We need a right hand for our five-axis arm: a soft pneumatic one, four fingers and a thumb, safe enough for a visitor to shake. It's for our own grasping and touch experiments, about ten hands a year at most, used indoors. It should cup and hold things like a tomato or an empty mug, 0.2 kg, with at least three digits sharing the load. Every digit has to tell us how far it's bent, how hard it's being squeezed and whether its tip touches something. A full curl should take no more than 1.5 seconds. People will be rough: allow for a 100 N push towards the back of the hand at the knuckles, and a 20 N tug on any finger. Keep everything in the hand below 3 bar.

Size should be near a real hand: up to 90 mm across the knuckles, 230 mm long including its mount, and under 300 g, all without the outside lines. The arm offers a flat pad parallel to the hand, on the palm side, with two M5 threads 36 mm apart and two 4 mm dowel pins 68 mm apart, all on one line. Valves and electronics stay on the rack, which takes 3.2 mm hose and gives us 5 V, 0.4 A for sensors. Fingers will tear, so we must be able to replace one and keep the rest of the hand.

Aim for about 400 euros a hand in materials and bought parts. Our model-making workshop will build it. They have filament printers but no resin printer, and they can't fold a rubber piece once it's moulded, so it has to come out in the shape it will have.

---

**1. What the loads ask of a finger**

Three digits share 0.2 kg, so each carries 0.2 × 9.81 / 3 = 0.654 N. The longest finger has its pad 73 mm beyond the start of its slit length, which gives 0.654 × 0.073 = 0.048 N m. The push at the knuckles acts 79 mm ahead of the wrist face and puts 7.9 N m into the mount. These two numbers size the air and the wrist.

**2. A slit sleeve turns swelling into bending**

A folded bellows bends easily, but it needs its whole section for air. With an 18 mm chamber and a 3 mm sensor on either flank, each finger is 24 mm wide, and four take 96 mm. The limit is 90.

Instead, each digit is a solid silicone casting, 18 × 18 mm, with a 2.5 mm bore inside a nylon sleeve. The sleeve is slit every 2.5 mm, except for one strip on the palm side. Its hoops stop the digit from thickening and the strip keeps its length, so the back stretches and the digit curls.

- Supply is 2.2 bar, with relief at 2.5.
- A hoop carries 0.25 MPa × 2.5 × 7.75 mm = 4.8 N on 1.9 × 0.5 mm of fabric, or 5 MPa. The rubber seals.
- The air acts on about 165 mm², 6.2 mm behind the strip. The rubber itself uses an estimated 1.0 bar in a 70° grip and 1.35 bar at full curl. That leaves (0.22 − 0.10) × 165 × 6.2 = 123 N mm, or 0.12 N m, and 0.087 N m at full curl. The need is 0.048.
- The bore should open to about 8.5 mm at full curl. From 2.5 mm that is 240% strain, in a rubber that breaks at 900%. A 1 mm bore would take 750%.

The fingers have 14, 20, 24 and 20 slits from little to index, and are 77 to 102 mm long.

**3. Sensors that stretch as far as the finger**

At 130° the little finger's back sensor, 9.9 mm from the neutral strip, grows by 2.27 × 9.9 = 22.5 mm over 35 mm of slits: 64%. Foil gauges and glass fibres can't follow. Each digit therefore holds three rubber light guides, each a U with an infrared LED at one end and a photodiode at the other. Stretching or squeezing one changes the light it passes.

- The top guide lies near the back and reads bend.
- The middle one runs on both sides of the bore and reads pressure.
- The bottom one lies outside the sleeve in the palm corners, only 0.75 mm from the neutral layer. Bending hardly stretches it, so it can read touch. A rigid plate in the fingertip's pad clips round its loop and passes a touch on.

A guide is 3 mm square with a 1 mm clear core.

**4. A rigid root, so that a finger can be replaced**

Bonding the fingers into the palm is simpler, but one tear then costs the hand. Each digit is cast round a printed PETG holder that fits its socket, carries the sleeve's cuff and beds the optical parts. A square hook latches behind a rib in the palm, 7 mm wide and 0.7 mm deep. A 20 N tug bears on it with 20 / 4.9 = 4 MPa and, pulling 1.3 mm off the latch's middle, puts 12 MPa into its 7 × 1.5 mm section. Printed PETG takes about 40 along its layers. The holder is printed with its layers along the latch, which bends going in.

Air enters through a turned brass nipple in an M4 insert. Its 3.2 mm barb squeezes the cast rubber liner from 1.25 to 0.9 mm against the holder's 5 mm bore, so the seal needs no bond. The thread takes the air's thrust, about 5 N at relief.

**5. The palm and the thumb**

The fingers stand in a row at 19.5 mm pitch, which gives a knuckle bar 81 mm wide. Index and little finger lean outward by 4°. The palm is a hollow PETG shell with a 2.6 mm wall, printed in one piece with collar, sockets and thumb boss. Milling this hollow shape from aluminium would cost far more at ten a year, and about double the palm's mass.

A thermoformed 0.3 mm PETG film closes the back against dust. It is taped on, so it peels off for service.

The thumb opposes the fingers and is cast in a 30° arc, since the workshop can't bend it there later. Its sleeve and guides follow that arc.

**6. The wrist has to survive a handshake**

A 6 mm acrylic plate and a 3 mm acrylic ring are bonded round the 55 mm collar and to each other. A flat on the collar clocks them. The collar's wall is 2.5 mm, but 6 mm on the palm side (5 mm at the flat), where the plate bends it across the print's layers.

An aluminium angle, 25 × 25 × 3 mm, joins the plate to the arm's pad.

- The plate pries about the angle's edge, 12.5 mm from the two M5 screws: 7,900 / 12.5 / 2 = 316 N each. Tightened to 0.8 N m they clamp with about 800 N each, well above that at first; what the acrylic's creep leaves of it is to be tested.
- The angle is weakest across its row of arm and dowel holes: 100 N × 95 mm on 63 × 3² / 6 = 94.5 mm³ gives 100 MPa, averaged over its width. 6063-T6 yields at about 170.

**7. Sixty wires and five tubes through one wrist**

Each digit's twelve wires form one ribbon, tied to its own saddle in the collar. The 2 mm air tubes pass through tight 1.8 mm holes in a tongue, which takes their pull, and clear the angle's edge by at least 0.5 mm. Outside, 3.2 mm hoses are cemented over them. Each LED draws (5 − 1.5) / 180 = 19 mA, and fifteen draw 0.29 A.

**How each piece is made**

- Palm, root holders, tip plates: PETG, filament printed.
- Window: PETG film, drawn hot over a buck and routed.
- Plate and ring: acrylic, laser cut. The plate's screw holes are drilled.
- Angle: sawn from stock and drilled, its dowel holes reamed.
- Nipples: turned from 5 mm hexagon brass.
- Sleeves: nylon, laser slit, rolled and lapped under the strip.
- Guides: three pours in an open printed trough (silicone channel, clear polyurethane core, silicone lid). Each is cast as a flat U, the thumb's in its arc, and never needs folding. The thumb's trough can't lie level, so its pours need curved covers, which aren't drawn yet.
- Digits: soft silicone, cast round their inserts in printed moulds. A first coat brushed into the mould keeps the inserts off its wall.
- Bought: LEDs, photodiodes, plugs, ties, tubes, unions, inserts and fasteners.

**Assembly and changing a finger**

1. Cast the guides and test them for light.
2. Melt the insert into the holder. Bed the top and middle guides, slide the sleeve over them and bond its cuff.
3. Fit the tip plate, then the bottom guide, with its loop in the plate's clip.
4. Cast the body round a rod and draw the rod out.
5. Fit nipple, tube and tie, then the optical parts and plugs.
6. Bond ring and plate to the collar. Lead the lines through and push each digit in until it latches.
7. Tie the ribbons, tape the film on and screw on the angle. Fit the ribbons' plugs, the hoses and their unions last.

To change a finger, peel the film off, cut that ribbon's tie and draw 35 mm of its air tube in through the tongue. Push the latch's tab with a 1.5 mm pin through its hole in the palm, and draw the finger forward 35 mm to reach its plugs and tube.

**Check against the brief**

- 0.2 kg on three digits: to be tested. By calculation each has 0.087 N m at full curl against 0.048, but the rubber's share of the pressure is an estimate, and a side grip by friction needs more than 0.048 if the coefficient is below 1.
- Bend, squeeze and touch in every digit: provided; calibration to be tested.
- Full curl within 1.5 s: 180° at the planned 150°/s takes 1.2 s; to be tested.
- 100 N push: to be tested. Screws and angle hold by calculation, the angle only on average over its width. The peak at its holes, the printed collar and the acrylic aren't calculated and must be before release; too high a peak calls for a thicker angle.
- 20 N tug: the hook holds by calculation; the sleeve's bond to be tested.
- Safe for a visitor to shake: not shown; the force of the grip and a bursting digit have to be assessed, together with the arm, before any visitor tries it.
- Below 3 bar: met with the rack's relief valve set at 2.5.
- Knuckles up to 90 mm: met, 81.
- Length up to 230 mm: met, 207 from the angle's end to the middle fingertip.
- Under 300 g: to be weighed.
- Arm pad, 3.2 mm hose and sensor supply: met, with screw holes 36 mm and dowel holes 68 mm apart on one line, and 0.29 A of 0.4.
- Replaceable fingers: met, at the cost of the ribbon's tie and the air tube's tie each time.
- 400 euros: not costed; materials and bought parts have still to be priced. Filament printing, printed moulds, laser-cut sheet, stock angle and plain 3 mm LEDs serve it.

Trade-offs I accept: the thumb meets the index finger's flank, so the hand cups and hooks but doesn't pinch small things. The thumb straightens only when an object presses it back. The latch has up to 0.5 mm of end play, because the rib's end is printed on support.

design.py (build123d, millimetres) builds the pieces and their assembly, and ends with product, the parts list, where each made piece names the folder of its shop programs. Its other words: bodies: what moves as one, the first standing still; joins: how the copies of a body hold; joints: a tree, each at 0 in the pose drawn; cables: drawn only; order: each copy with the way it comes from, and how far; show: about six seconds of the product at work; stands: false if it is held, hung or bolted down; mounted: what a wall, door or bench holds; slings: cloth or cord fast to two bodies; part_of: the larger machine; yearly: how many are made in a year; spec: the ratings, loads, sizes and flows of such a product; drives: what moves each axis; tools: tool points with their payload. Part 1 of 2:

FILE: design.py
"""Soft pneumatic right hand with stretchable light guides, on its wrist mount."""

import functools
import math

from build123d import *


# ---- Digit. Origin in the root face, Z toward the tip, +Y the palm side.
DIGIT_R, CORNER_R = 9, 1
ROOT_L, TIP_L = 20, 22  # what doesn't bend, at either end
RING_PITCH = 2.5
RINGS = {"short": 14, "medium": 20, "long": 24, "thumb": 14}  # slits of the sleeve
# The thumb rests in its arc (degrees), opposed to them, but the shop moulds a piece as it stands
CURL = {"short": 0, "medium": 0, "long": 0, "thumb": 30}
FULL_CURL = {"short": 130, "medium": 160, "long": 180, "thumb": 130}  # in a tight grip
# The tip is a smooth dome: how full its back is (2 is a ball), and how much of the pad's width its corners have rounded off at the apex
DOME = {"short": (4, 0.5), "medium": (3.5, 0.5), "long": (2.2, 0.9), "thumb": (3, 0.7)}
DOME_ROWS = (0, 8, 16, 24, 32, 40, 48, 56, 64, 72, 79, 84, 88)  # degrees round the pad
BORE_D, BORE_STOP = 2.5, 1  # it ends in a ball so many slits early, and the far cuff holds the plug of rubber beyond it
SKIN = 0.75  # silicone over the sleeve
RIPPLE_R, RIPPLE_DEPTH = 3, 0.12  # the fine rings on the back
SEAM_R, SEAM_H, SEAM_BACK = 1.5, 0.1, 1  # a low seam this far before the slits, and one before the dome
FLANK_SEAM_Y, FLANK_SEAM_FROM = 0.8, 13  # one more runs along each flank, from the socket's mouth
LINER_D = 5  # the rubber runs on through the holder at this size
TUBE_D, TUBE_BORE = 2, 1.2
TUBE_SWELL = (2.2, 1.45)  # outside and bore, on the nipple's tail

# ---- Air nipple, screwed into the holder once the bore's rod is out. Origin under its hexagon
HEX_AF, HEX_L = 5, 2
THREAD_D, THREAD_PITCH, THREAD_L = 4, 0.7, 8  # M4; its end shuts the gland behind the rubber, so that the air itself presses the seal
RELIEF_D, RELIEF_L, THREAD_CHAMFER = 3.1, 1.5, 0.4
NOSE = (2.6, 3.2, 2.5, 4.5, 2)  # shank, barb, tip, length, barb's length; the barb squeezes the liner by 28% against the holder
TAIL = (1.5, 1.7, 1.3, 5.5, 1.5)  # the same, in the air tube
NOSE_BORE, TAIL_BORE, NOSE_BORE_L, DRILL_POINT = 1.8, 0.85, 14, 118

# ---- Root holder, cast in. It fills the socket, carries the sleeve, the guides' ends and the nipple, and latches in the palm
STUB_D, STUB_L = 7.5, 9  # air inlet; the nipple's heat-set insert sits in the end of the liner's bore
VENT_W, VENT_WAY = 1, {"top": -90, "middle": 0, "bottom": 45}  # a slot in the base lets air and spare rubber out of each groove at the casting
SPIGOT_END = 19  # the sleeve's cuff is bonded on it, up to the slits
GROOVE_WAY = {"top": -90, "middle": 0, "bottom": 0}  # where each guide's groove opens, degrees from X
LATCH_W, LATCH_T, LATCH_Y, LATCH_L = 7, 1.5, 8.1, 19  # Y of its outer face; its tail is the release tab, and it bends by 1.3% going in
HOOK_Z, HOOK_LAND, HOOK_RAMP, HOOK_PLAY = 12.2, 0.8, 30, 0.2

# ---- Sleeve: nylon hoops on one uncut strip on the palm side; their free ends are lapped under it and heat-sealed
FABRIC_T, SLIT_W = 0.5, 0.6
SLEEVE_R = DIGIT_R - SKIN
SLEEVE_START, SLEEVE_END = 9, 6  # from the root face; into the straight tip
STRIP_Y, STRIP_W = 6.5, 4  # outer face and width of the lap
FLANK_ANGLE, FLANK_DIST, FLANK_R = 35, 6.8, 1.5  # the flanks pass between the middle and the bottom guide
HOOP_W = RING_PITCH - SLIT_W
NEUTRAL_Y = STRIP_Y - FABRIC_T

# ---- Light guides: a channel, the core poured into it, and a lid. Each is cast as a flat U in a printed trough, as the shop can't fold rubber
GUIDE_W, CORE_W, LID_T = 3, 1, 1
RIM_W = 0.6  # the channel's rims stand beside the lid
CORNER_LANE = DIGIT_R - SKIN - GUIDE_W / 2  # the bottom guide lies under the skin in the palm side's corners
LANES = {"top": (3.7, -3.9), "middle": (5.6, 0.5), "bottom": (CORNER_LANE, CORNER_LANE)}  # x and y of the right leg
FACING = {"top": 1, "middle": -1, "bottom": 1}  # the way along Y that its lid faces
END_W, END_L, END_CHAMFER = 4, 8, 1.2
END_SIDE = {"top": 1, "middle": 1, "bottom": -1}  # they stand out from the leg to this side
ENDS = {lane: (x + END_SIDE[lane] * (END_W - GUIDE_W) / 2, y - FACING[lane] * (END_W - GUIDE_W) / 2) for lane, (x, y) in LANES.items()}
FUNNEL_W = END_W - 2 * LID_T  # the core widens to this at the lens
LENS_D, LENS_L = 3, 4.2  # T-1 package
LENS_SEAT_D = END_W - 2 * RIM_W  # stretched over the lens
LENS_TURN = {"top": 45, "middle": 90, "bottom": 90}  # of the line through its leads, from X
LOOP_END = {"top": 8, "middle": 8, "bottom": TIP_L - DIGIT_R}  # how far each loop reaches into the tip; the bottom one lies under the pad

# ---- Tip plate: pad, stem, clip and tail. It floats wholly inside the rubber and passes a touch on to the bottom guide's loop
PAD_T, PAD_SKIN = 1, 0.8  # it lies under a skin of silicone
PAD_RIM = ((15, 5.5), (45, 3.5), (75, 1))  # degrees round the pad from the palm face, and its half width there
CLIP_W, CLIP_T, CLIP_REACH = 2, 0.8, 2.7  # its jaw bears on 5 mm2 of the guide, whose loss then follows the force
CLIP_GRIP, CLIP_BARB = 0.2, 0.3  # clip and slots are this much narrower than the soft guides; a barb on each jaw sinks into the cladding
COMB_Y, COMB_Z = (-7.4, 3), -8  # its tail keeps the two short loops apart during the pour; the slots' floors clear them, so that a touch doesn't press them

# ---- Optical parts, plugs and ties
FLANGE_D, FLANGE_T, FLANGE_FLAT, FLANGE_PLAY = 3.8, 1, 1.6, 0.1  # the flat on the cathode's side clocks it in the holder
LEAD_W, LEAD_L, PIN_PITCH = 0.5, 7.5, 2.54  # 0.1 inch pitch
PLUG_L, PLUG_GAP, CONTACT_GRIP = 14, 1.5, 0.1  # contacts for leads of 0.4 to 0.6, engaged by 6
KEY_W, KEY_H = 1, 0.7  # a plug's rib passes the socket's floor only when it faces the stub
TIE_W, TIE_T, TIE_HEAD = 2.5, 1, (5, 4.7, 3.6)
TIE_BUNDLE, TIE_AT = 2.1, STUB_L + HEX_L + 2.5  # clamps the air tube on the nipple's tail, behind the barb

# ---- Palm. Origin in the wrist face, Z toward the fingers, +X the little finger, +Y the palm side.
COLLAR_D, COLLAR_L, COLLAR_WALL = 55, 20, 2.5
BRACE_WALL, BRACE_HALF = 6, 42  # the collar's wall between the plate's screws, so many degrees to either side of the palm face
BAR_Z, BAR_L, BAR_W = 79, 13, 81
BAR_BACK, BAR_FRONT = -25, -1
BAR_CROWN_R, BAR_CORNER_R = 260, 8
STEP = 0.2  # collar and bar stand proud of the shell between them
SHELL_WALL, BURIED = 2.6, 1  # ribs and pads inside end so far under the skin
SHELL_MAP = (0, 45, 80, 115, 180)  # where crown, corner, side and palm face of the bar run onto the collar, degrees
SHELL_SWELL = (1.03, 1.03)  # across and in depth, half way up
FINGER_Y, FINGER_PITCH, FINGER_FAN = -12, 19.5, 4  # index and little finger lean outward
SOCKET_L, LEAD_IN = 12, 0.3
SOCKET_R, SOCKET_SHIFT = 9.1, 0.1  # 0.2 of play for the holder
RIB_W, RIB_X = 1, 3  # two ribs on the palm face take up that play
CATCH_Y = LATCH_Y + HOOK_PLAY  # the latch's hook lies 0.7 deep behind this face
HOOK_END_PLAY = 0.5  # between the hook and the catch's end, which is printed on support
RELEASE_D, RELEASE_AT = 2, 17  # a 1.5 mm pin through this hole in the palm's face pushes the latch's tab off the catch
FLOOR_T, PLUG_PLAY = 2, 0.2
GRIP_Z, GRIP_T, GRIP_RIM, GRIP_HOLE = 7, 6, 2.5, 1.8  # strain relief of the air tubes
RIBBON_R, SADDLE_FROM, SADDLE_PITCH = 20, 158, 50  # each ribbon is tied to a saddle in the collar; the air tubes pass beyond the last
SADDLE_W, SADDLE_L, SADDLE_T, SADDLE_FOOT = 15, 12, 1.5, 4  # a tongue on a foot, open behind: the looped tie drops over it
THUMB_AT, THUMB_SWING, THUMB_SPLAY, THUMB_TURN = (-44, 4, 56), 30, 45, 22
THUMB_SOCKET_L, THUMB_BAND_L, THUMB_WALL = 10, 11, 1.5
THUMB_PAD_L = 9  # the band runs on inside the shell
THUMB_ROWS = ((THUMB_BAND_L, DIGIT_R + THUMB_WALL, 0, 0), (26, 10, 0, 0.3), (41, 5, -1, 5))  # depth, radius, x, y
THUMB_ROOM = ((12.5, 9.2, 0, 0.2), (27, 8.7, 0, 0.7), (36, 6, 1, 4))  # for the plugs

# ---- Opening in the back. A clear film keeps dust off the wires; it is taped flush into a shallow seat
WINDOW_T, WINDOW_R, WINDOW_PLAY, WINDOW_LIP = 0.3, 2, 0.4, 1.5
WINDOW_Z = (COLLAR_L + 1, BAR_Z - 1)
WINDOW_HALF = (23, 35.5)

# ---- Wrist mount
PLATE_R, PLATE_T, PLATE_END, PLATE_CORNER_R = 37, 6, 40, 1
RING_R, RING_T = 32, 3
COLLAR_PLAY = 0.4  # for the glue
COLLAR_FLAT = 1  # clocks plate and ring, and its end stops them
ANGLE_LEG, ANGLE_T, ANGLE_L = 25, 3, 82
SCREW_X, SCREW_Y, SCREW_L = 28.5, 27.5, 20
SCREW_HOLE = 5.1  # jig-drilled in plate and angle, so that the two screws locate the hand
WASHER_T, SPRING_WASHER_T = 1, 1.2  # one spreads the head's load on the acrylic, one locks the nut
ARM_HOLE_D, ARM_HOLE_X, ARM_HOLE_Z = 5.5, 18, 16  # M5 screws to the arm's tool plate
DOWEL_D, DOWEL_X = 4, 34  # H7, for the tool plate's two ISO 2338 pins

# ---- Lines. Ribbon rows: centre, and the direction of the ribbon's width
WIRE_D, HOSE_D, HOSE_LAP = 1.25, 3.2, 12
WIRE_COLOURS = ("#6b3a22", "#d8261c", "#f07818", "#f4d018", "#14904c", "#1850b0", "#8850a8", "#98949c", "#f0ece8", "#141414")
IN_PALM = {
    "index": [((-19, -16, 40), (7, -2, 0))],
    "middle": [((-5, -21, 40), (1, 0, 0))],
    "ring": [((10, -20, 39), (6, 1, 3))],
    "little": [((20, -12, 40), (1, 1, 0))],
    "thumb": [((-20, -3, 27), (2, -5, -3))],
}
RIBBONS = {
    "index": [((-26, -14, -14), (2, -3, -1)), ((-37, -10, -24), (2, -3, -2)), ((-40, -6, -37), (2, -3, -1)), ((-35, -2, -50), (2, -3, -1))],
    "middle": [((10, -25, -16), (6, 1, 3)), ((29, -34, -27), (4, 1, 3)), ((43, -40, -40), (5, 2, 3)), ((49, -41, -55), (5, 2, 1)), ((49, -36, -68), (5, 2, 0))],
    "ring": [((26, -19, -13), (4, 4, 3)), ((44, -27, -21), (3, 2, 3)), ((56, -32, -35), (4, 3, 2)), ((62, -31, -51), (4, 3, 1)), ((63, -26, -64), (4, 3, 0))],
    "little": [((33, -7, -12), (1, 7, 1)), ((50, -12, -16), (2, 5, 1)), ((60, -12, -28), (2, 5, 1)), ((61, -8, -43), (2, 5, 1))],
    "thumb": [((-31, 1, -12), (1, -3, -1)), ((-42, 3, -22), (2, -4, -2)), ((-47, 9, -36), (2, -4, -1)), ((-44, 14, -49), (2, -4, -1))],
}
TUBE_LANES = {"index": (4, 13.5, -6.5), "middle": (4, 10, -6.5), "ring": (7.5, 13.5, -3), "little": (7.5, 10, -3), "thumb": (0.5, 13.5, -10)}  # x and y in the collar, z behind the plate
TUBE_END = (70, -18)  # x, and how far it has swung to the back there
HOSE_ORDER, HOSE_FAN = ("middle", "little", "index", "ring", "thumb"), (0.4, 1, -0.8)  # side by side along that direction
HOSE_BUNDLE, HOSE_SLACK = (-76, -7, -75), 1.4  # up to here, from the wrist, they keep the tubes' pattern, so much wider
HOSE_ROWS = (((-112, -20, -114), 5), ((-152, -32, -146), 8), ((-188, -40, -164), 9))  # from the wrist; pitch of the hoses
UNION_AT, UNION_D, UNION_L = (-245, -45), 8.4, 28

# ---- The hand as the arm holds it
WRIST_HEIGHT, WRIST_TURN = 180, (124, 32, -136)

HAND = Pos(0, 0, WRIST_HEIGHT) * Rot(*WRIST_TURN)
BOTTOM = (Align.CENTER, Align.CENTER, Align.MIN)
TOP = (Align.CENTER, Align.CENTER, Align.MAX)
SIZE = {"index": "medium", "middle": "long", "ring": "medium", "little": "short", "thumb": "thumb"}
SEAT = {
    name: Pos(k * FINGER_PITCH, FINGER_Y, BAR_Z + BAR_L) * Rot(0, int(k) * FINGER_FAN, 0) * Pos(0, 0, -SOCKET_L)
    for name, k in zip(SIZE, (-1.5, -0.5, 0.5, 1.5))
}
THUMB_MOUTH = Pos(*THUMB_AT) * Rot(0, 0, -THUMB_SWING) * Rot(0, -THUMB_SPLAY, 0) * Rot(0, 0, -THUMB_TURN)
SEAT["thumb"] = THUMB_MOUTH * Pos(0, 0, -THUMB_SOCKET_L)
SADDLE = {  # on the ribbon's middle, at its tie; X points to the collar's wall
    name: Rot(0, 0, SADDLE_FROM + k * SADDLE_PITCH) * Pos(RIBBON_R, 0, SADDLE_FOOT + TIE_W / 2)
    for k, name in enumerate(("thumb", "index", "middle", "ring", "little"))
}


def sin(degrees):
    return math.sin(math.radians(degrees))


def cos(degrees):
    return math.cos(math.radians(degrees))


def tan(degrees):
    return math.tan(math.radians(degrees))


def curl_centre(size):
    """Y of the axis of the thumb's arc; the uncut strip keeps its length."""
    return NEUTRAL_Y + RINGS[size] * RING_PITCH / math.radians(CURL[size])


def station(size, part=1):
    """The cross-section that part of the way along the slits; at 1 the tip begins."""
    if not CURL[size]:
        return Pos(0, 0, ROOT_L + part * RINGS[size] * RING_PITCH)
    return Pos(0, curl_centre(size), ROOT_L) * Rot(-CURL[size] * part, 0, 0) * Pos(0, -curl_centre(size), 0)


def vault(size):
    """Centre of the fingertip's dome."""
    return station(size) * Pos(0, 0, TIP_L - DIGIT_R)


def run(size, section, start, past=0, part=1):
    """That section along a digit: from Z = start, over that part of the slits, and so far past them."""
    length = part * RINGS[size] * RING_PITCH
    with BuildPart() as bar:
        if not CURL[size]:
            extrude(Pos(0, 0, start) * section, ROOT_L - start + length + past, (0, 0, 1))
        else:
            extrude(Pos(0, 0, start) * section, ROOT_L - start, (0, 0, 1))
            revolve(Pos(0, 0, ROOT_L) * section, Axis((0, curl_centre(size), ROOT_L), (-1, 0, 0)), CURL[size] * part)
            if past:
                extrude(station(size) * section, past, toward(station(size)))
    return bar.part


def d_section(r):
    """A round back, and a flat palm face."""
    with BuildSketch() as section:
        Circle(r)
        split(bisect_by=Plane.XZ)
        Rectangle(2 * r, r, align=(Align.CENTER, Align.MIN))
    return section.sketch


def digit_section(r=DIGIT_R, back=DIGIT_R, corner=CORNER_R):
    """The same with a back of any depth, and rounded corners."""
    with BuildSketch() as section:
        Ellipse(r, back)
        split(bisect_by=Plane.XZ)
        Rectangle(2 * r, r, align=(Align.CENTER, Align.MIN))
        fillet(section.vertices().group_by(Axis.Y)[-1], corner)
    return section.sketch


# ---- Light guides
def lens_place(lane, side=1):
    """Axis of an LED (side 1) or photodiode (side -1) in the root face; X runs from lead to lead."""
    x, y = ENDS[lane]
    return Pos(side * x, y) * Rot(0, 0, side * LENS_TURN[lane])


def guide_section(lane, what, thick=False):
    """Section of the outside, core, lid or cladding of a guide's right leg, or of its thick end."""
    centre, width = (ENDS[lane], END_W) if thick else (LANES[lane], GUIDE_W)
    mode = Mode.SUBTRACT if what == "cladding" else Mode.ADD
    with BuildSketch() as section:
        if what in ("outside", "cladding"):
            Rectangle(width, width)
            if thick:
                chamfer(section.vertices().sort_by(Axis((0, 0, 0), (1, -FACING[lane], 0)))[-1], END_CHAMFER)
        if what in ("core", "cladding") and not thick:
            Rectangle(CORE_W, CORE_W, mode=mode)
        if what in ("lid", "cladding"):
            with Locations((0, FACING[lane] * (width - LID_T) / 2)):
                Rectangle(width - 2 * RIM_W, LID_T, mode=mode)
    return Pos(*centre) * section.sketch


def funnel(lane):
    """The core's end, from the lens to the leg."""
    with BuildPart() as end:
        for centre, z, width in ((ENDS[lane], LENS_L, FUNNEL_W), (LANES[lane], END_L, CORE_W)):
            with BuildSketch(Plane((*centre, z))):
                Rectangle(width, width)
        loft(ruled=True)
    return end.part


@functools.cache
def strand(size, lane, what):
    """That section along a guide: two thick ends, two legs and the loop."""
    section, lead, mouth = guide_section(lane, what), LOOP_END[lane] - LANES[lane][0] - GUIDE_W / 2, funnel(lane)
    leg, turn = run(size, section, END_L, lead), station(size) * Pos(0, 0, lead)
    end = None if what == "core" else guide_section(lane, what, thick=True)
    with BuildPart() as guide:
        if end:
            extrude(end, END_L, (0, 0, 1))
        if what in ("core", "cladding"):
            add(mouth, mode=Mode.SUBTRACT if end else Mode.ADD)
        add(leg)
        mirror(about=Plane.YZ)
        revolve(turn * section, Axis((0, 0, 0), (0, -1, 0)).located(turn), 180)
    return guide.part


def core(size, lane):
    """Clear polyurethane rubber; its ends touch the lenses."""
    return strand(size, lane, "core")


def guide_outside(size, lane):
    return strand(size, lane, "outside")


def lens_seats(lane):
    """Their sides are straight from the axis up to the lid, so that the rib which forms them lifts out."""
    with BuildPart() as seats:
        with Locations(Pos(*ENDS[lane]) * Rot(0, 0, 90 - 90 * FACING[lane])):
            Cylinder(LENS_SEAT_D / 2, LENS_L, align=BOTTOM)
            Box(LENS_SEAT_D, END_W / 2 - LID_T, LENS_L, align=(Align.CENTER, Align.MIN, Align.MIN))
        mirror(about=Plane.YZ)
    return seats.part


def with_seats(size, lane, what):
    body, seats = strand(size, lane, what), lens_seats(lane)
    with BuildPart() as guide:
        add(body)
        add(seats, mode=Mode.SUBTRACT)
    return guide.part


def cladding(size, lane):
    """The channel: its groove holds the whole core, and its rims the lid."""
    return with_seats(size, lane, "cladding")


def lid(size, lane):
    """Poured over the cured core and struck off; it fuses with rims and ledges."""
    return with_seats(size, lane, "lid")


# ---- Sleeve
def flank_x(y, inset=0):
    return (FLANK_DIST - inset - y * cos(FLANK_ANGLE)) / sin(FLANK_ANGLE)


def flank_y(inset=0):
    return (FLANK_DIST - inset - (SLEEVE_R - inset) * sin(FLANK_ANGLE)) / cos(FLANK_ANGLE)


def hoop_half(inset, strip_y):
    """The right half of all that a hoop's outer (inset 0) or inner face encloses."""
    r, y = SLEEVE_R - inset, strip_y - inset
    with BuildSketch() as half:
        with BuildLine():
            FilletPolyline((0, y), (flank_x(y, inset), y), (r, flank_y(inset)), (r, 0), radius=FLANK_R - inset)
            RadiusArc((r, 0), (0, -r), r)
            Line((0, -r), (0, y))
        make_face()
    return half.sketch


@functools.cache
def hoop_section():
    right = hoop_half(0, STRIP_Y) - hoop_half(FABRIC_T, STRIP_Y)
    left = hoop_half(0, NEUTRAL_Y) - hoop_half(FABRIC_T, NEUTRAL_Y)
    with BuildSketch() as hoop:
        add(left)
        mirror(about=Plane.YZ, mode=Mode.REPLACE)
        add(right)
        with Locations((0, NEUTRAL_Y)):
            Rectangle(STRIP_W, 2 * FABRIC_T)
    return hoop.sketch


@functools.cache
def cuff_room():
    """What the sleeve encloses."""
    right, left, hoop = hoop_half(FABRIC_T, STRIP_Y), hoop_half(FABRIC_T, NEUTRAL_Y), hoop_section()
    with BuildSketch() as room:
        add(left)
        mirror(about=Plane.YZ, mode=Mode.REPLACE)
        add(right)
        add(hoop, mode=Mode.SUBTRACT)
    return room.sketch


def hoop_spans(size):
    """Place and width of each hoop; the first and the last are the cuffs."""
    n = RINGS[size]
    spans = [(station(size, k / n) * Pos(0, 0, -HOOP_W / 2), HOOP_W) for k in range(n + 1)]
    spans[0] = (Pos(0, 0, SLEEVE_START), ROOT_L - SLEEVE_START + HOOP_W / 2)
    spans[-1] = (spans[-1][0], SLEEVE_END + HOOP_W / 2)
    return spans


def slit_fold(size):
    """Angle through which the thumb's strip bends at each slit, and Y of that bend's axis."""
    angle = CURL[size] / RINGS[size]
    return angle, curl_centre(size) - HOOP_W / 2 / tan(angle / 2)


@functools.cache
def sleeve(size):
    section, spans = hoop_section(), hoop_spans(size)
    strip = Pos(0, STRIP_Y - FABRIC_T / 2) * Rectangle(STRIP_W, FABRIC_T, mode=Mode.PRIVATE)
    hoops = [extrude(place * section, width, toward(place), mode=Mode.PRIVATE) for place, width in spans]
    ends = [place * Pos(0, 0, width) for place, width in spans[:-1]]
    if CURL[size]:
        angle, centre = slit_fold(size)
        links = [revolve(end * strip, Axis((0, centre, 0), (-1, 0, 0)).located(end), angle, mode=Mode.PRIVATE) for end in ends]
    else:
        links = [extrude(end * strip, SLIT_W, mode=Mode.PRIVATE) for end in ends]
    with BuildPart() as tube:
        add(hoops + links)
    return tube.part


# ---- Tip plate, about the dome's centre
def make_tip_plate():
    pad_r, floor = DIGIT_R - PAD_SKIN, CORNER_LANE - GUIDE_W / 2
    (first, _), (middle, _), (last, _) = PAD_RIM
    jaw = CLIP_GRIP / 2 - GUIDE_W - CLIP_T  # underside of the clip
    rim = [(half, DIGIT_R * sin(middle - a)) for a, half in reversed(PAD_RIM)]
    with BuildPart() as plate:
        with BuildSketch(Plane.YZ):  # pad
            Circle(pad_r)
            Circle(pad_r - PAD_T, mode=Mode.SUBTRACT)
            Polygon((0, 0), *[(2 * DIGIT_R * cos(a), 2 * DIGIT_R * sin(a)) for a in (first, last)], align=None, mode=Mode.INTERSECT)
        extrude(amount=DIGIT_R, both=True)
        with BuildSketch(Plane.XY.rotated((middle - 90, 0, 0))):  # it narrows toward the apex
            Polygon(*rim, *[(-x, y) for x, y in reversed(rim)], align=None)
        extrude(amount=2 * DIGIT_R, mode=Mode.INTERSECT)
        with BuildSketch(Plane.YZ):
            with Locations((floor - CLIP_T, 0)):  # stem
                Rectangle(DIGIT_R, DIGIT_R, align=Align.MIN)
            Circle(pad_r - PAD_T / 2, mode=Mode.INTERSECT)
            with Locations((floor + CLIP_REACH, -GUIDE_W / 2)):  # clip, open toward the palm face
                Rectangle(CLIP_REACH + CLIP_T, GUIDE_W - CLIP_GRIP + 2 * CLIP_T, align=(Align.MAX, Align.CENTER))
                Rectangle(2 * CLIP_REACH, GUIDE_W - CLIP_GRIP, mode=Mode.SUBTRACT)
                for side in (1, -1):  # barbs
                    face = side * (GUIDE_W - CLIP_GRIP) / 2
                    Polygon(*[(0, face), (-CLIP_T, face), (-CLIP_T, face - side * CLIP_BARB)][::side], align=None)
            with Locations((COMB_Y[0], jaw)):  # tail
                Rectangle(floor - COMB_Y[0], CLIP_T, align=Align.MIN)
                Rectangle(COMB_Y[1] - COMB_Y[0], jaw - COMB_Z, align=(Align.MIN, Align.MAX))
            with Locations(*[(LANES[lane][1], jaw) for lane in ("top", "middle")]):
                Rectangle(GUIDE_W - CLIP_GRIP, DIGIT_R, align=(Align.CENTER, Align.MAX), mode=Mode.SUBTRACT)
        extrude(amount=CLIP_W / 2, both=True)
    return plate.part


# ---- Root holder and air nipple
def flange_outline(play=0):
    with BuildSketch() as outline:
        Circle(FLANGE_D / 2 + play)
        split(bisect_by=Plane.YZ.offset(FLANGE_FLAT + play), keep=Keep.BOTTOM)
    return outline.sketch


def groove(lane):
    """Bed of a guide's right leg and thick end, open to the outside; the bottom guide lies in a rebate of the corner."""
    with BuildPart() as bed:
        for centre, width, length in ((ENDS[lane], END_W, END_L), (LANES[lane], GUIDE_W, ROOT_L)):
            with Locations(Pos(*centre) * Rot(0, 0, GROOVE_WAY[lane]) * Pos(-width / 2, -width / 2)):
                Box(DIGIT_R, DIGIT_R if lane == "bottom" else width, length, align=Align.MIN)
    return bed.part


def holder_foot():
    """What stands behind the root face: base, inlet stub and latch."""
    section, rise = digit_section(), DIGIT_R - LATCH_Y
    with BuildPart() as foot:
        extrude(section, -FLANGE_T)
        chamfer(foot.edges().group_by(Axis.Z)[0], LEAD_IN)
        Cylinder(STUB_D / 2, STUB_L, align=TOP)
        with BuildSketch(Plane.YZ):
            with Locations((LATCH_Y, 0)):
                Rectangle(LATCH_T, LATCH_L, align=Align.MAX)
            with Locations((LATCH_Y, -HOOK_Z)):
                Polygon((0, 0), (0, -HOOK_LAND - rise / tan(HOOK_RAMP)), (rise, -HOOK_LAND), (rise, 0), align=None)
        extrude(amount=LATCH_W / 2, both=True)
    return foot.part


@functools.cache
def vents():
    """The slots in the base, seen along the digit: from each flange's pocket out through the rim."""
    section, pocket = digit_section(), flange_outline(FLANGE_PLAY)
    with BuildSketch() as slots:
        with Locations(*[Pos(*ENDS[lane]) * Rot(0, 0, VENT_WAY[lane]) for lane in LANES]):
            Rectangle(DIGIT_R, VENT_W, align=(Align.MIN, Align.CENTER))
        mirror(about=Plane.YZ)
        add([lens_place(lane, side) * pocket for lane in LANES for side in (1, -1)], mode=Mode.SUBTRACT)
        add(section, mode=Mode.INTERSECT)
    return slots.sketch


@functools.cache
def holder(proud=0):
    """With proud it is the room that the body leaves for it."""
    section, cuff, foot, flange, slots = d_section(DIGIT_R + proud), cuff_room(), holder_foot(), flange_outline(FLANGE_PLAY), vents()
    beds = [groove(lane) for lane in LANES]
    beds += [mirror(bed, Plane.YZ) for bed in beds]
    with BuildPart() as part:
        extrude(section, SLEEVE_START)
        extrude(Pos(0, 0, SLEEVE_START) * cuff, SPIGOT_END - SLEEVE_START, (0, 0, 1))
        add(beds, mode=Mode.SUBTRACT)
        if not proud:
            add(foot)
            extrude(slots, FLANGE_T, (0, 0, -1), mode=Mode.SUBTRACT)
            for lane in LANES:
                for side in (1, -1):
                    extrude(lens_place(lane, side) * flange, -FLANGE_T, mode=Mode.SUBTRACT)
        with Locations((0, 0, -STUB_L)):
            Cylinder(LINER_D / 2, STUB_L + ROOT_L, align=BOTTOM, mode=Mode.SUBTRACT)
    return part.part


def make_root_holder():
    return holder()


def barbed(sizes, start, way):
    """Outline of the nipple's nose (way 1) or tail (-1), from its root to its tip."""
    shank, barb, tip, length, cone = sizes
    crest = start + way * (length - cone)
    return [(shank / 2, start), (shank / 2, crest), (barb / 2, crest), (tip / 2, start + way * length)]


def make_air_nipple():
    nose, tail = barbed(NOSE, THREAD_L, 1), barbed(TAIL, -HEX_L, -1)
    r, front, back, point = THREAD_D / 2, nose[-1][1], tail[-1][1], tan(90 - DRILL_POINT / 2)
    thread = [(RELIEF_D / 2, 0), (RELIEF_D / 2, RELIEF_L), (r, RELIEF_L), (r, THREAD_L - THREAD_CHAMFER), (r - THREAD_CHAMFER, THREAD_L)]
    bore = [(NOSE_BORE / 2, front), *[(d / 2, front - NOSE_BORE_L + d / 2 * point) for d in (NOSE_BORE, TAIL_BORE)], (TAIL_BORE / 2, back)]
    with BuildPart() as nipple:
        with BuildSketch(Plane.XZ):
            Polygon(*reversed(tail), (HEX_AF, -HEX_L), (HEX_AF, 0), *thread, *nose, *bore, align=None)
        revolve(axis=Axis.Z)
        with BuildSketch():
            RegularPolygon(HEX_AF / 2, 6, major_radius=False)
        extrude(amount=front, both=True, mode=Mode.INTERSECT)
    return nipple.part


# ---- Digit body
def dome(size):
    """The fingertip, lofted from the digit's section: a half circle from the back, a round pad, and a back that turns over smoothly."""
    full, blend = DOME[size]
    rows = []
    for angle in DOME_ROWS:
        r, back = DIGIT_R * cos(angle), DIGIT_R * (1 - sin(angle) ** full) ** (1 / full)
        corner = CORNER_R * cos(angle) + (blend * r - CORNER_R * cos(angle)) * sin(angle) ** 2
        rows.append(Pos(0, 0, DIGIT_R * sin(angle)) * digit_section(r, back, corner))
    with BuildPart() as tip:
        loft(rows)
    return tip.part


def half_ring(r, height):
    """A torus of that section round the back, which stands so far out of the skin (or into it) at the crown and fades at the sides."""
    with BuildPart() as ring:
        with BuildSketch(Plane.XZ):
            with Locations((DIGIT_R - math.copysign(r, height) - height / 4, 0)):
                Circle(r)
        revolve(axis=-Axis.Z, revolution_arc=180)
    return Pos(0, -1.25 * height) * ring.part


@functools.cache
def digit_outside(size):
    with BuildSketch() as beads:
        with Locations(*[(side * (DIGIT_R - SEAM_R + SEAM_H), FLANK_SEAM_Y) for side in (1, -1)]):
            Circle(SEAM_R)
    shank, tip = run(size, digit_section(), 0, TIP_L - DIGIT_R), vault(size) * dome(size)
    flanks = run(size, beads.sketch, FLANK_SEAM_FROM, TIP_L - DIGIT_R - SEAM_BACK)
    seam, ripple, slots = half_ring(SEAM_R, SEAM_H), half_ring(RIPPLE_R, -RIPPLE_DEPTH), vents()
    with BuildPart() as outside:
        add(shank)
        add(tip)
        add(flanks)
        add([place * Pos(0, 0, -SEAM_BACK) * seam for place in (station(size, 0), vault(size))])
        add([station(size, (k + 0.5) / RINGS[size]) * ripple for k in range(RINGS[size])], mode=Mode.SUBTRACT)
        Cylinder(LINER_D / 2, FLANGE_T, align=TOP)
        extrude(slots, FLANGE_T, (0, 0, -1))
    return outside.part


def air_way(size):
    """The bore, from the nipple's seat to its blind end."""
    reach = 1 - BORE_STOP / RINGS[size]
    bore = run(size, Circle(BORE_D / 2, mode=Mode.PRIVATE), -FLANGE_T, part=reach)
    with BuildPart() as way:
        add(bore)
        with Locations(station(size, reach)):
            Sphere(BORE_D / 2, arc_size1=0, align=BOTTOM)
    return way.part


def digit(size):
    outside = digit_outside(size)
    rooms = [sleeve(size), *[guide_outside(size, lane) for lane in LANES], vault(size) * make_tip_plate(), holder(SKIN), air_way(size)]
    with BuildPart() as body:
        add(outside)
        for room in rooms:
            add(room, mode=Mode.SUBTRACT)
    return body.part


# ---- The pieces of the three lengths of finger, and of the thumb
def make_short_digit():
    return digit("short")


def make_short_sleeve():
    return sleeve("short")


def make_short_top_cladding():
    return cladding("short", "top")


def make_short_top_core():
    return core("short", "top")


def make_short_top_lid():
    return lid("short", "top")


def make_short_middle_cladding():
    return cladding("short", "middle")


def make_short_middle_core():
    return core("short", "middle")


def make_short_middle_lid():
    return lid("short", "middle")


def make_short_bottom_cladding():
    return cladding("short", "bottom")


def make_short_bottom_core():
    return core("short", "bottom")


def make_short_bottom_lid():
    return lid("short", "bottom")


def make_medium_digit():
    return digit("medium")


def make_medium_sleeve():
    return sleeve("medium")


def make_medium_top_cladding():
    return cladding("medium", "top")


def make_medium_top_core():
    return core("medium", "top")


def make_medium_top_lid():
    return lid("medium", "top")


def make_medium_middle_cladding():
    return cladding("medium", "middle")


def make_medium_middle_core():
    return core("medium", "middle")


def make_medium_middle_lid():
    return lid("medium", "middle")


def make_medium_bottom_cladding():
    return cladding("medium", "bottom")


def make_medium_bottom_core():
    return core("medium", "bottom")


def make_medium_bottom_lid():
    return lid("medium", "bottom")


def make_long_digit():
    return digit("long")


def make_long_sleeve():
    return sleeve("long")


def make_long_top_cladding():
    return cladding("long", "top")


def make_long_top_core():
    return core("long", "top")


def make_long_top_lid():
    return lid("long", "top")


def make_long_middle_cladding():
    return cladding("long", "middle")


def make_long_middle_core():
    return core("long", "middle")


def make_long_middle_lid():
    return lid("long", "middle")


def make_long_bottom_cladding():
    return cladding("long", "bottom")


def make_long_bottom_core():
    return core("long", "bottom")


def make_long_bottom_lid():
    return lid("long", "bottom")


def make_thumb_digit():
    return digit("thumb")


def make_thumb_sleeve():
    return sleeve("thumb")


def make_thumb_top_cladding():
    return cladding("thumb", "top")


def make_thumb_top_core():
    return core("thumb", "top")


def make_thumb_top_lid():
    return lid("thumb", "top")


def make_thumb_middle_cladding():
    return cladding("thumb", "middle")


def make_thumb_middle_core():
    return core("thumb", "middle")


def make_thumb_middle_lid():
    return lid("thumb", "middle")


def make_thumb_bottom_cladding():
    return cladding("thumb", "bottom")


def make_thumb_bottom_core():
    return core("thumb", "bottom")


def make_thumb_bottom_lid():
    return lid("thumb", "bottom")


# ---- Palm and window
def bar_edges(inset=0):
    """Right half of the socket bar's outline: crown, corner, side, palm face."""
    crown = Vector(0, BAR_BACK + BAR_CROWN_R)
    lean = math.degrees(math.asin((BAR_W / 2 - BAR_CORNER_R) / (BAR_CROWN_R - BAR_CORNER_R)))
    corner = crown + Vector(sin(lean), -cos(lean)) * (BAR_CROWN_R - BAR_CORNER_R)
    edge = Vector(BAR_W / 2 - inset, BAR_FRONT - inset)
    return [
        Edge.make_three_point_arc(*[crown + Vector(sin(a), -cos(a)) * (BAR_CROWN_R - inset) for a in (0, lean / 2, lean)]),
        Edge.make_three_point_arc(*[corner + Vector(sin(a), -cos(a)) * (BAR_CORNER_R - inset) for a in (lean, 45, 90)]),
        Edge.make_line((edge.X, corner.Y), edge),
        Edge.make_line(edge, (0, edge.Y)),
    ]


def shell_section(part, inset):
    """Outline that part of the way from the round collar to the bar: one curve over the back, one over the palm."""
    swell = SHELL_SWELL if 0 < part < 1 else (1, 1)
    runs = []
    for edge, start, end, steps in zip(bar_edges(inset), SHELL_MAP, SHELL_MAP[1:], (6, 4, 3, 6)):
        runs.append([])
        for k in range(steps + 1):
            angle = start + (end - start) * k / steps
            point = Vector(sin(angle), -cos(angle)) * (COLLAR_D / 2 - inset) * (1 - part) + edge @ (k / steps) * part
            runs[-1].append((point.X * swell[0], point.Y * swell[1], COLLAR_L + (BAR_Z - COLLAR_L) * part))
    back, palm = runs[0] + runs[1][1:] + runs[2][1:], runs[3]
    flip = lambda points: [(-x, y, z) for x, y, z in reversed(points)]
    curves = (flip(back[1:]) + back, palm + flip(palm[:-1]))
    return Face(Wire([Edge.make_spline(points, parameters=list(range(len(points)))) for points in curves]))


@functools.cache
def shell(depth=0):
    """What lies that deep under the skin between collar and bar."""
    return Solid.make_loft([shell_section(part, STEP + depth).outer_wire() for part in (0, 0.5, 1)])


def window_outline(grow=0):
    """As seen from the back, in X and Z."""
    (low, high), (narrow, wide) = WINDOW_Z, WINDOW_HALF
    with BuildSketch() as outline:
        Polygon((-narrow - grow, low - grow), (narrow + grow, low - grow), (wide + grow, high + grow), (-wide - grow, high + grow), align=None)
        fillet(outline.vertices(), WINDOW_R + grow)
    return outline.sketch


def window_prism(grow=0):
    return extrude(Plane.XZ.offset(COLLAR_D / 6) * window_outline(grow), COLLAR_D / 2, (0, -1, 0), mode=Mode.PRIVATE)


def make_window():
    prism, outer, inner = window_prism(), shell(), shell(WINDOW_T)
    with BuildPart() as window:
        add(prism)
        add(outer, mode=Mode.INTERSECT)
        add(inner, mode=Mode.SUBTRACT)
    return window.part


def plug_way():
    """Opening in a socket's floor: it passes the plugs, the stub and the nipple, but not the flanges."""
    corners = [(lens_place(lane) * Pos(end * (PIN_PITCH + PLUG_PLAY), -PIN_PITCH / 2 - PLUG_PLAY)).position for lane in LANES for end in (-1, 1)]
    (back, _, (x1, y1), _, (x2, y2), (_, y3)) = [(corner.X, corner.Y) for corner in corners]
    half = [back, (x1, back[1] + x1 - back[0]), (x1, y2), (x2, y2), (x2, y3)]
    with BuildSketch() as way:
        Polygon(*half, *[(-x, y) for x, y in reversed(half)], align=None)
    return way.sketch


def catch(thickness):
    """Rib behind a socket's floor; the latch hooks behind its end."""
    return Pos(0, CATCH_Y, -FLANGE_T) * Box(LATCH_W, thickness, HOOK_Z - HOOK_END_PLAY - FLANGE_T, align=(Align.CENTER, Align.MIN, Align.MAX), mode=Mode.PRIVATE)


def release_hole():
    """From the latch's tab straight out through the palm's face."""
    return Pos(0, CATCH_Y, -RELEASE_AT) * Rot(-90, 0, 0) * Cylinder(RELEASE_D / 2, COLLAR_D, align=BOTTOM, mode=Mode.PRIVATE)


def socket(length, past):
    """D-shaped seat of a digit, from its floor to past its mouth, with a lead-in; the holder stops on the floor."""
    seat, mouth = (Pos(0, SOCKET_SHIFT) * d_section(SOCKET_R + more) for more in (0, LEAD_IN))
    way, front = plug_way(), SOCKET_R + SOCKET_SHIFT
    with BuildPart() as room:
        extrude(Pos(0, 0, -FLANGE_T) * seat, length + FLANGE_T - 3 * LEAD_IN)
        loft([Pos(0, 0, length - 3 * LEAD_IN) * seat, Pos(0, 0, length - LEAD_IN) * mouth], ruled=True)
        extrude(Pos(0, 0, length - LEAD_IN) * mouth, past)
        extrude(way, FLANGE_T + 2 * FLOOR_T, (0, 0, -1))
        with BuildSketch(Plane.YZ.offset(RIB_X), Plane.YZ.offset(-RIB_X)):
            Polygon((DIGIT_R, -FLANGE_T), (front, -FLANGE_T), (front, SLEEVE_START), (DIGIT_R, SLEEVE_START - 3 * LEAD_IN), align=None)
        extrude(amount=RIB_W / 2, both=True, mode=Mode.SUBTRACT)
    return room.part


def collar_section():
    """A ring that is thicker on the palm side, where the wrist plate bends its wall."""
    r = COLLAR_D / 2
    with BuildSketch() as bore:
        Circle(r - COLLAR_WALL)
        Polygon((0, 0), (r * tan(BRACE_HALF), r), (-r * tan(BRACE_HALF), r), align=None, mode=Mode.SUBTRACT)
        Circle(r - BRACE_WALL)
    with BuildSketch() as ring:
        Circle(r)
        add(bore.sketch, mode=Mode.SUBTRACT)
    return ring.sketch


def tube_grip():
    """A tongue on the collar's wall; the air tubes are drawn through its tight holes."""
    xs, ys, _ = zip(*TUBE_LANES.values())
    with BuildPart() as grip:
        with BuildSketch(Plane.XY.offset(GRIP_Z)) as tongue:
            with Locations((min(xs) - GRIP_RIM, min(ys) - GRIP_RIM)):
                Rectangle(max(xs) - min(xs) + 2 * GRIP_RIM, COLLAR_D / 2, align=Align.MIN)
            fillet(tongue.vertices(), GRIP_RIM)
            Circle((COLLAR_D - COLLAR_WALL) / 2, mode=Mode.INTERSECT)
            with Locations(*zip(xs, ys)):
                Circle(GRIP_HOLE / 2, mode=Mode.SUBTRACT)
        extrude(amount=GRIP_T)
    return grip.part


def saddles():
    """Five tongues that stand free of the collar's wall; a pull on a ribbon seats its tie on the foot."""
    face = RIBBON_R + WIRE_D / 2
    with BuildPart() as pads:
        for place in SADDLE.values():
            with BuildSketch(Plane(Rot(place.orientation) * Rot(90, 0, 0))) as side:
                with Locations((face, 0)):
                    Rectangle(SADDLE_T, SADDLE_L, align=Align.MIN)
                    Rectangle(COLLAR_D / 2 - face, SADDLE_FOOT, align=Align.MIN)
                chamfer(side.vertices().group_by(Axis.Y)[-1] + [side.vertices().group_by(Axis.Y)[0].sort_by(Axis.X)[0]], LEAD_IN)
            extrude(amount=SADDLE_W / 2, both=True)
        Cylinder((COLLAR_D - COLLAR_WALL) / 2, SADDLE_L, align=BOTTOM, mode=Mode.INTERSECT)
    return pads.part


def thumb_boss():
    band = d_section(DIGIT_R + THUMB_WALL)
    rows = [Pos(x, y, -depth) * d_section(r) for depth, r, x, y in THUMB_ROWS]
    with BuildPart() as boss:
        extrude(band, -THUMB_BAND_L)
        loft(rows)
    return THUMB_MOUTH * boss.part


def thumb_room():
    """Room for the thumb's plugs, open to the inside of the palm."""
    with BuildPart() as room:
        loft([Pos(x, y, -depth) * d_section(r) for depth, r, x, y in THUMB_ROOM], ruled=True)
    return THUMB_MOUTH * room.part


def make_palm():
    skin, collar, boss, plugs, grip, pads = shell(), collar_section(), thumb_boss(), thumb_room(), tube_grip(), saddles()
    room = split(shell(SHELL_WALL), Plane.XY.offset(BAR_Z - FLOOR_T), Keep.BOTTOM)
    rebate, opening = window_prism(WINDOW_PLAY) - shell(WINDOW_T), window_prism(-WINDOW_LIP)
    catches = [place * catch(THUMB_WALL + STEP) if name == "thumb" else place * catch(DIGIT_R) & shell(BURIED) for name, place in SEAT.items()]
    sockets = [place * (socket(THUMB_SOCKET_L, THUMB_PAD_L - THUMB_WALL) if name == "thumb" else socket(SOCKET_L, 2)) for name, place in SEAT.items()]
    pad = THUMB_MOUTH * extrude(Pos(0, 0, -THUMB_BAND_L - FLOOR_T) * d_section(DIGIT_R + THUMB_WALL - STEP), THUMB_BAND_L + FLOOR_T + THUMB_PAD_L) & shell(BURIED)
    with BuildPart() as palm:
        add(skin)
        add(boss)
        add(room, mode=Mode.SUBTRACT)
        add(pad)
        add(rebate, mode=Mode.SUBTRACT)
        add(opening, mode=Mode.SUBTRACT)
        extrude(collar, COLLAR_L, (0, 0, 1))
        with Locations((0, COLLAR_D / 2, 0)):
            Box(COLLAR_D, 2 * COLLAR_FLAT, PLATE_T + RING_T, align=BOTTOM, mode=Mode.SUBTRACT)
        with BuildSketch(Plane.XY.offset(BAR_Z)):
            with BuildLine():
                add(bar_edges())
                mirror(about=Plane.YZ)
            make_face()
        extrude(amount=BAR_L, dir=(0, 0, 1))
        add(grip)
        add(plugs, mode=Mode.SUBTRACT)
        for seat in sockets:
            add(seat, mode=Mode.SUBTRACT)
        add(catches)
        add([place * release_hole() for place in SEAT.values()], mode=Mode.SUBTRACT)
        chamfer(palm.edges().group_by(Axis.Z)[0], LEAD_IN)
        add(pads)
    return palm.part


# ---- Wrist mount
def collar_hole():
    r = (COLLAR_D + COLLAR_PLAY) / 2
    with BuildSketch() as hole:
        Circle(r)
        with Locations((0, r)):
            Rectangle(COLLAR_D, 2 * COLLAR_FLAT, mode=Mode.SUBTRACT)
    return hole.sketch


def make_wrist_plate():
    with BuildPart() as plate:
        with BuildSketch():
            with BuildLine():
                FilletPolyline((PLATE_R, 0), (PLATE_R, PLATE_END), (-PLATE_R, PLATE_END), (-PLATE_R, 0), radius=PLATE_CORNER_R)
                ThreePointArc((-PLATE_R, 0), (0, -PLATE_R), (PLATE_R, 0))
            make_face()
            add(collar_hole(), mode=Mode.SUBTRACT)
            with Locations((SCREW_X, SCREW_Y), (-SCREW_X, SCREW_Y)):
                Circle(SCREW_HOLE / 2, mode=Mode.SUBTRACT)
        extrude(amount=PLATE_T, dir=(0, 0, 1))
    return plate.part


def make_wrist_ring():
    with BuildPart() as ring:
        with BuildSketch():
            Circle(RING_R)
            add(collar_hole(), mode=Mode.SUBTRACT)
        extrude(amount=RING_T)
    return ring.part


def make_bracket():
    """Aluminium angle; origin on its outer corner."""
    with BuildPart() as angle:
        with BuildSketch(Plane.YZ):
            Rectangle(ANGLE_LEG, ANGLE_T, align=Align.MIN)
            Rectangle(ANGLE_T, ANGLE_LEG, align=Align.MIN)
        extrude(amount=ANGLE_L / 2, both=True)
        with Locations(*[(side * SCREW_X, PLATE_END - SCREW_Y, ANGLE_T) for side in (1, -1)]):
            Hole(SCREW_HOLE / 2, ANGLE_T)
        with Locations(*[Pos(side * ARM_HOLE_X, ANGLE_T, ARM_HOLE_Z) * Rot(-90, 0, 0) for side in (1, -1)]):
            Hole(ARM_HOLE_D / 2, ANGLE_T)
        with Locations(*[Pos(side * DOWEL_X, ANGLE_T, ARM_HOLE_Z) * Rot(-90, 0, 0) for side in (1, -1)]):
            Hole(DOWEL_D / 2, ANGLE_T)
    return angle.part


# ---- Bought parts
def t1_package():
    """3 mm leaded package; the flange bears on z = 0."""
    flange = flange_outline()
    with BuildPart() as part:
        Cylinder(LENS_D / 2, LENS_L, align=BOTTOM)
        fillet(part.edges().sort_by(Axis.Z)[-1], LENS_D / 2 - 0.2)
        extrude(flange, -FLANGE_T)
        with GridLocations(PIN_PITCH, 0, 2, 1):
            Box(LEAD_W, LEAD_W, LEAD_L, align=TOP)
    return part.part


def make_led():
    return t1_package()


def make_photodiode():
    return t1_package()


def housing(columns, rows):
    """Crimp housing of 2.54 mm pitch: pins enter at z = 0, wires leave at the far end."""
    with BuildPart() as plug:
        Box(columns * PIN_PITCH, rows * PIN_PITCH, PLUG_L, align=TOP)
        with GridLocations(PIN_PITCH, PIN_PITCH, columns, rows):
            Box(LEAD_W - CONTACT_GRIP, LEAD_W - CONTACT_GRIP, PLUG_L / 2, align=TOP, mode=Mode.SUBTRACT)
        with Locations((0, 0, -PLUG_L)), GridLocations(PIN_PITCH, PIN_PITCH, columns, rows):
            Box(1.7, 1.7, PLUG_L / 4, align=BOTTOM, mode=Mode.SUBTRACT)
    return plug.part


def make_plug():
    body = housing(2, 1)
    with BuildPart() as plug:
        add(body)
        with Locations((0, PIN_PITCH / 2)):  # polarising rib
            Box(KEY_W, 2 * KEY_H, PLUG_L / 2, align=TOP)
    return plug.part


def make_inlet_tie():
    """In-line tie, which stays round under its head; drawn closed about Z."""
    r, (length, width, height) = TIE_BUNDLE / 2, TIE_HEAD
    with BuildPart() as tie:
        with BuildSketch():
            Circle(r + TIE_T)
            Circle(r, mode=Mode.SUBTRACT)
        extrude(amount=TIE_W / 2, both=True)
        with Locations((0, r + TIE_T / 2 + height / 2)):
            Box(length, height, width)
    return tie.part


def make_ribbon_tie():
    """Cable tie 2.5 x 100, drawn closed round a ribbon and its saddle."""
    (length, width, height), inside = TIE_HEAD, (WIRE_D + SADDLE_T, 12 * PIN_PITCH / 2)
    with BuildPart() as tie:
        with BuildSketch():
            with Locations((SADDLE_T / 2, 0)):
                RectangleRounded(inside[0] + 2 * TIE_T, inside[1] + 2 * TIE_T, TIE_T + 0.1)
                RectangleRounded(*inside, 0.1, mode=Mode.SUBTRACT)
        extrude(amount=TIE_W / 2, both=True)
        with Locations((-(WIRE_D + height) / 2, 0)):
            Box(height, length, width)
    return tie.part


def make_thread_insert():
    """Brass heat-set insert M4"""
    with BuildPart() as insert:
        Cylinder(LINER_D / 2, THREAD_L, align=TOP)
        Hole(THREAD_D / 2)
    return insert.part

def make_washer():
    """ISO 7089 M5"""
    with BuildPart() as washer:
        Cylinder(10 / 2, WASHER_T, align=BOTTOM)
        Hole(5.3 / 2)
    return washer.part


def make_screw():
    """ISO 4762 M5"""
    with BuildPart() as screw:
        Cylinder(8.5 / 2, 5, align=BOTTOM)
        chamfer(screw.edges().sort_by(Axis.Z)[-1], 0.4)
        Cylinder(5 / 2, SCREW_L, align=TOP)
        chamfer(screw.edges().sort_by(Axis.Z)[0], 0.6)
        with BuildSketch(Plane.XY.offset(5)):
            RegularPolygon(4 / 2, 6, major_radius=False)
        extrude(amount=-2.75, mode=Mode.SUBTRACT)
    return screw.part


def make_spring_washer():
    """DIN 127 B M5, pressed flat"""
    with BuildPart() as washer:
        Cylinder(9.2 / 2, SPRING_WASHER_T, align=BOTTOM)
        Hole(5.1 / 2)
    return washer.part


def make_nut():
    """ISO 4032 M5"""
    with BuildPart() as nut:
        Cylinder(9.3 / 2, 4.7, align=BOTTOM)
        chamfer(nut.edges().filter_by(GeomType.CIRCLE), 0.6)
        with BuildSketch():
            RegularPolygon(8 / 2, 6, major_radius=False)
        extrude(amount=4.7, mode=Mode.INTERSECT)
        Hole(5 / 2)
    return nut.part


def make_ribbon_plug():
    body = housing(6, 2)
    with BuildPart() as plug:
        add(body)
        with Locations((0, PIN_PITCH)):  # polarising key
            Box(3.8, 2, PLUG_L / 2, align=TOP)
    return plug.part


def make_union():
    """Straight push-in union for the hose, along Z."""
    with BuildPart() as union:
        Cylinder(UNION_D / 2, UNION_L - 4)
        Cylinder(UNION_D / 2 - 1.2, UNION_L - 2)
        with Locations((0, 0, UNION_L / 2 - 0.5), (0, 0, 0.5 - UNION_L / 2)):
            Cylinder(UNION_D / 2 - 0.3, 1)
        Hole(HOSE_D / 2)
    return union.part


def at(place, x=0, y=0, z=0):
    return (place * Pos(x, y, z)).position


def toward(place, x=0, y=0, z=1):
    return (at(place, x, y, z) - at(place)).normalized()


def tube_path(name):
    """From the nipple's hexagon, through the collar and out behind the plate on the little finger's side."""
    seat, (x, y, z), (far, swing) = SEAT[name], TUBE_LANES[name], TUBE_END
    start, free, down = at(seat, z=-STUB_L - HEX_L), at(seat, z=-LATCH_L), toward(seat, z=-1)
    r = 5 * TUBE_D
    with BuildLine() as path:
        Line(start, free)
        Spline(free, (x, y, GRIP_Z + GRIP_T + TUBE_D), tangents=(down, (0, 0, -1)))
        Line((x, y, GRIP_Z + GRIP_T + TUBE_D), (x, y, z + r))
        TangentArc((x, y, z + r), (x + r, y, z), tangent=(0, 0, -1))
        Spline((x + r, y, z), (far, y + swing, z), tangents=((1, 0, 0), (3, -1, 0)))
    return path.wire()


def air_tube(name):
    path = tube_path(name)
    with BuildPart() as tube:
        with BuildSketch(Plane(path @ 0, z_dir=path % 0)):
            Circle(TUBE_D / 2)
            Circle(TUBE_BORE / 2, mode=Mode.SUBTRACT)
        sweep(path=path)
        with Locations(Plane(path @ 0, z_dir=path % 0)):  # stretched over the nipple's tail
            Cylinder(TUBE_SWELL[0] / 2, TAIL[3], align=BOTTOM)
            Cylinder(TUBE_SWELL[1] / 2, TAIL[3], align=BOTTOM, mode=Mode.SUBTRACT)
    return tube.part


def make_index_air_tube():
    return air_tube("index")


def make_middle_air_tube():
    return air_tube("middle")


def make_ring_air_tube():
    return air_tube("ring")


def make_little_air_tube():
    return air_tube("little")


def make_thumb_air_tube():
    return air_tube("thumb")


def ribbon_end(name):
    """Place of a ribbon's plug, where the arm's harness takes it; its wire end lies 5 mm past the last row."""
    (before, _), (centre, width) = RIBBONS[name][-2:]
    way = (Vector(centre) - Vector(before)).normalized()
    return HAND * Plane(centre, Vector(width) - way * way.dot(Vector(width)), way).location * Pos(0, 0, PLUG_L + 5)


def union_place(k):
    return Pos(UNION_AT[0], UNION_AT[1] + (k - 2) * (UNION_D + 2), UNION_D / 2) * Rot(0, 90, 0)


ROOT = {name: HAND * seat for name, seat in SEAT.items()}
DIGITS = {size: [name for name in SIZE if SIZE[name] == size] for size in RINGS}

if __name__ == "__main__":
    short, medium, long, thumb = ([ROOT[name] for name in DIGITS[size]] for size in RINGS)
    optics = {side: [root * lens_place(lane, side) for root in ROOT.values() for lane in LANES] for side in (1, -1)}

    def each(places, piece):
        return [place * piece for place in places]

    assembly = Compound(children=[
        HAND * make_palm(),  # Palm-1
        HAND * make_window(),  # Window-1
        HAND * make_wrist_plate(),  # Wrist plate-1
        HAND * Pos(0, 0, PLATE_T) * make_wrist_ring(),  # Wrist ring-1
        HAND * Pos(0, PLATE_END) * Rot(180, 0, 0) * make_bracket(),  # Bracket-1
        *each([HAND * Pos(side * SCREW_X, SCREW_Y, PLATE_T) for side in (1, -1)], make_washer()),  # Washer
        *each([HAND * Pos(side * SCREW_X, SCREW_Y, PLATE_T + WASHER_T) for side in (1, -1)], make_screw()),  # Screw
        *each([HAND * Pos(side * SCREW_X, SCREW_Y, -ANGLE_T) * Rot(180, 0, 0) for side in (1, -1)], make_spring_washer()),  # Spring washer
        *each([HAND * Pos(side * SCREW_X, SCREW_Y, -ANGLE_T - SPRING_WASHER_T) * Rot(180, 0, 0) for side in (1, -1)], make_nut()),  # Nut
        *each(ROOT.values(), make_root_holder()),  # Root holder
        *each([root * Pos(0, 0, -STUB_L) * Rot(180, 0, 0) for root in ROOT.values()], make_thread_insert()),  # Thread insert
        *each([root * Pos(0, 0, -STUB_L) for root in ROOT.values()], make_air_nipple()),  # Air nipple
        *each(short, make_short_digit()),  # Short digit
        *each(short, make_short_sleeve()),  # Short sleeve
        *each(short, make_short_top_cladding()),  # Short top cladding
        *each(short, make_short_top_core()),  # Short top core
        *each(short, make_short_top_lid()),  # Short top lid
        *each(short, make_short_middle_cladding()),  # Short middle cladding
        *each(short, make_short_middle_core()),  # Short middle core
        *each(short, make_short_middle_lid()),  # Short middle lid
        *each(short, make_short_bottom_cladding()),  # Short bottom cladding
        *each(short, make_short_bottom_core()),  # Short bottom core
        *each(short, make_short_bottom_lid()),  # Short bottom lid
        *each(medium, make_medium_digit()),  # Medium digit
        *each(medium, make_medium_sleeve()),  # Medium sleeve
        *each(medium, make_medium_top_cladding()),  # Medium top cladding
        *each(medium, make_medium_top_core()),  # Medium top core
        *each(medium, make_medium_top_lid()),  # Medium top lid
        *each(medium, make_medium_middle_cladding()),  # Medium middle cladding
        *each(medium, make_medium_middle_core()),  # Medium middle core
        *each(medium, make_medium_middle_lid()),  # Medium middle lid
        *each(medium, make_medium_bottom_cladding()),  # Medium bottom cladding
        *each(medium, make_medium_bottom_core()),  # Medium bottom core
        *each(medium, make_medium_bottom_lid()),  # Medium bottom lid
        *each(long, make_long_digit()),  # Long digit
        *each(long, make_long_sleeve()),  # Long sleeve
        *each(long, make_long_top_cladding()),  # Long top cladding
        *each(long, make_long_top_core()),  # Long top core
        *each(long, make_long_top_lid()),  # Long top lid
        *each(long, make_long_middle_cladding()),  # Long middle cladding
        *each(long, make_long_middle_core()),  # Long middle core
        *each(long, make_long_middle_lid()),  # Long middle lid
        *each(long, make_long_bottom_cladding()),  # Long bottom cladding
        *each(long, make_long_bottom_core()),  # Long bottom core
        *each(long, make_long_bottom_lid()),  # Long bottom lid
        *each(thumb, make_thumb_digit()),  # Thumb digit
        *each(thumb, make_thumb_sleeve()),  # Thumb sleeve
        *each(thumb, make_thumb_top_cladding()),  # Thumb top cladding
        *each(thumb, make_thumb_top_core()),  # Thumb top core
        *each(thumb, make_thumb_top_lid()),  # Thumb top lid
        *each(thumb, make_thumb_middle_cladding()),  # Thumb middle cladding
        *each(thumb, make_thumb_middle_core()),  # Thumb middle core
        *each(thumb, make_thumb_middle_lid()),  # Thumb middle lid
        *each(thumb, make_thumb_bottom_cladding()),  # Thumb bottom cladding
        *each(thumb, make_thumb_bottom_core()),  # Thumb bottom core
        *each(thumb, make_thumb_bottom_lid()),  # Thumb bottom lid
        *each([ROOT[name] * vault(size) for name, size in SIZE.items()], make_tip_plate()),  # Tip plate
        *each(optics[1], make_led()),  # LED
        *each(optics[-1], make_photodiode()),  # Photodiode
        *each([place * Pos(0, 0, -PLUG_GAP) for place in optics[1] + optics[-1]], make_plug()),  # Plug
        *each([root * Pos(0, 0, -TIE_AT) for root in ROOT.values()], make_inlet_tie()),  # Inlet tie
        HAND * make_index_air_tube(),  # Index air tube-1
        HAND * make_middle_air_tube(),  # Middle air tube-1
        HAND * make_ring_air_tube(),  # Ring air tube-1
        HAND * make_little_air_tube(),  # Little air tube-1
        HAND * make_thumb_air_tube(),  # Thumb air tube-1
        *each([HAND * SADDLE[name] for name in SIZE], make_ribbon_tie()),  # Ribbon tie
        *each(map(ribbon_end, SIZE), make_ribbon_plug()),  # Ribbon plug
        *each(map(union_place, range(len(SIZE))), make_union()),  # Union
    ])


def cable(d, finish, points, given):
    """A line through points; given holds its direction at the first, the last and any other of them."""
    between = lambda a, b, c: ((b - a).normalized() + (c - b).normalized()).normalized()
    ways = [given[k] if k in given else between(*points[k - 1 : k + 2]) for k in range(len(points))]
    return {"d": d, "finish": finish, "through": [["palm", point, way] for point, way in zip(points, ways)]}
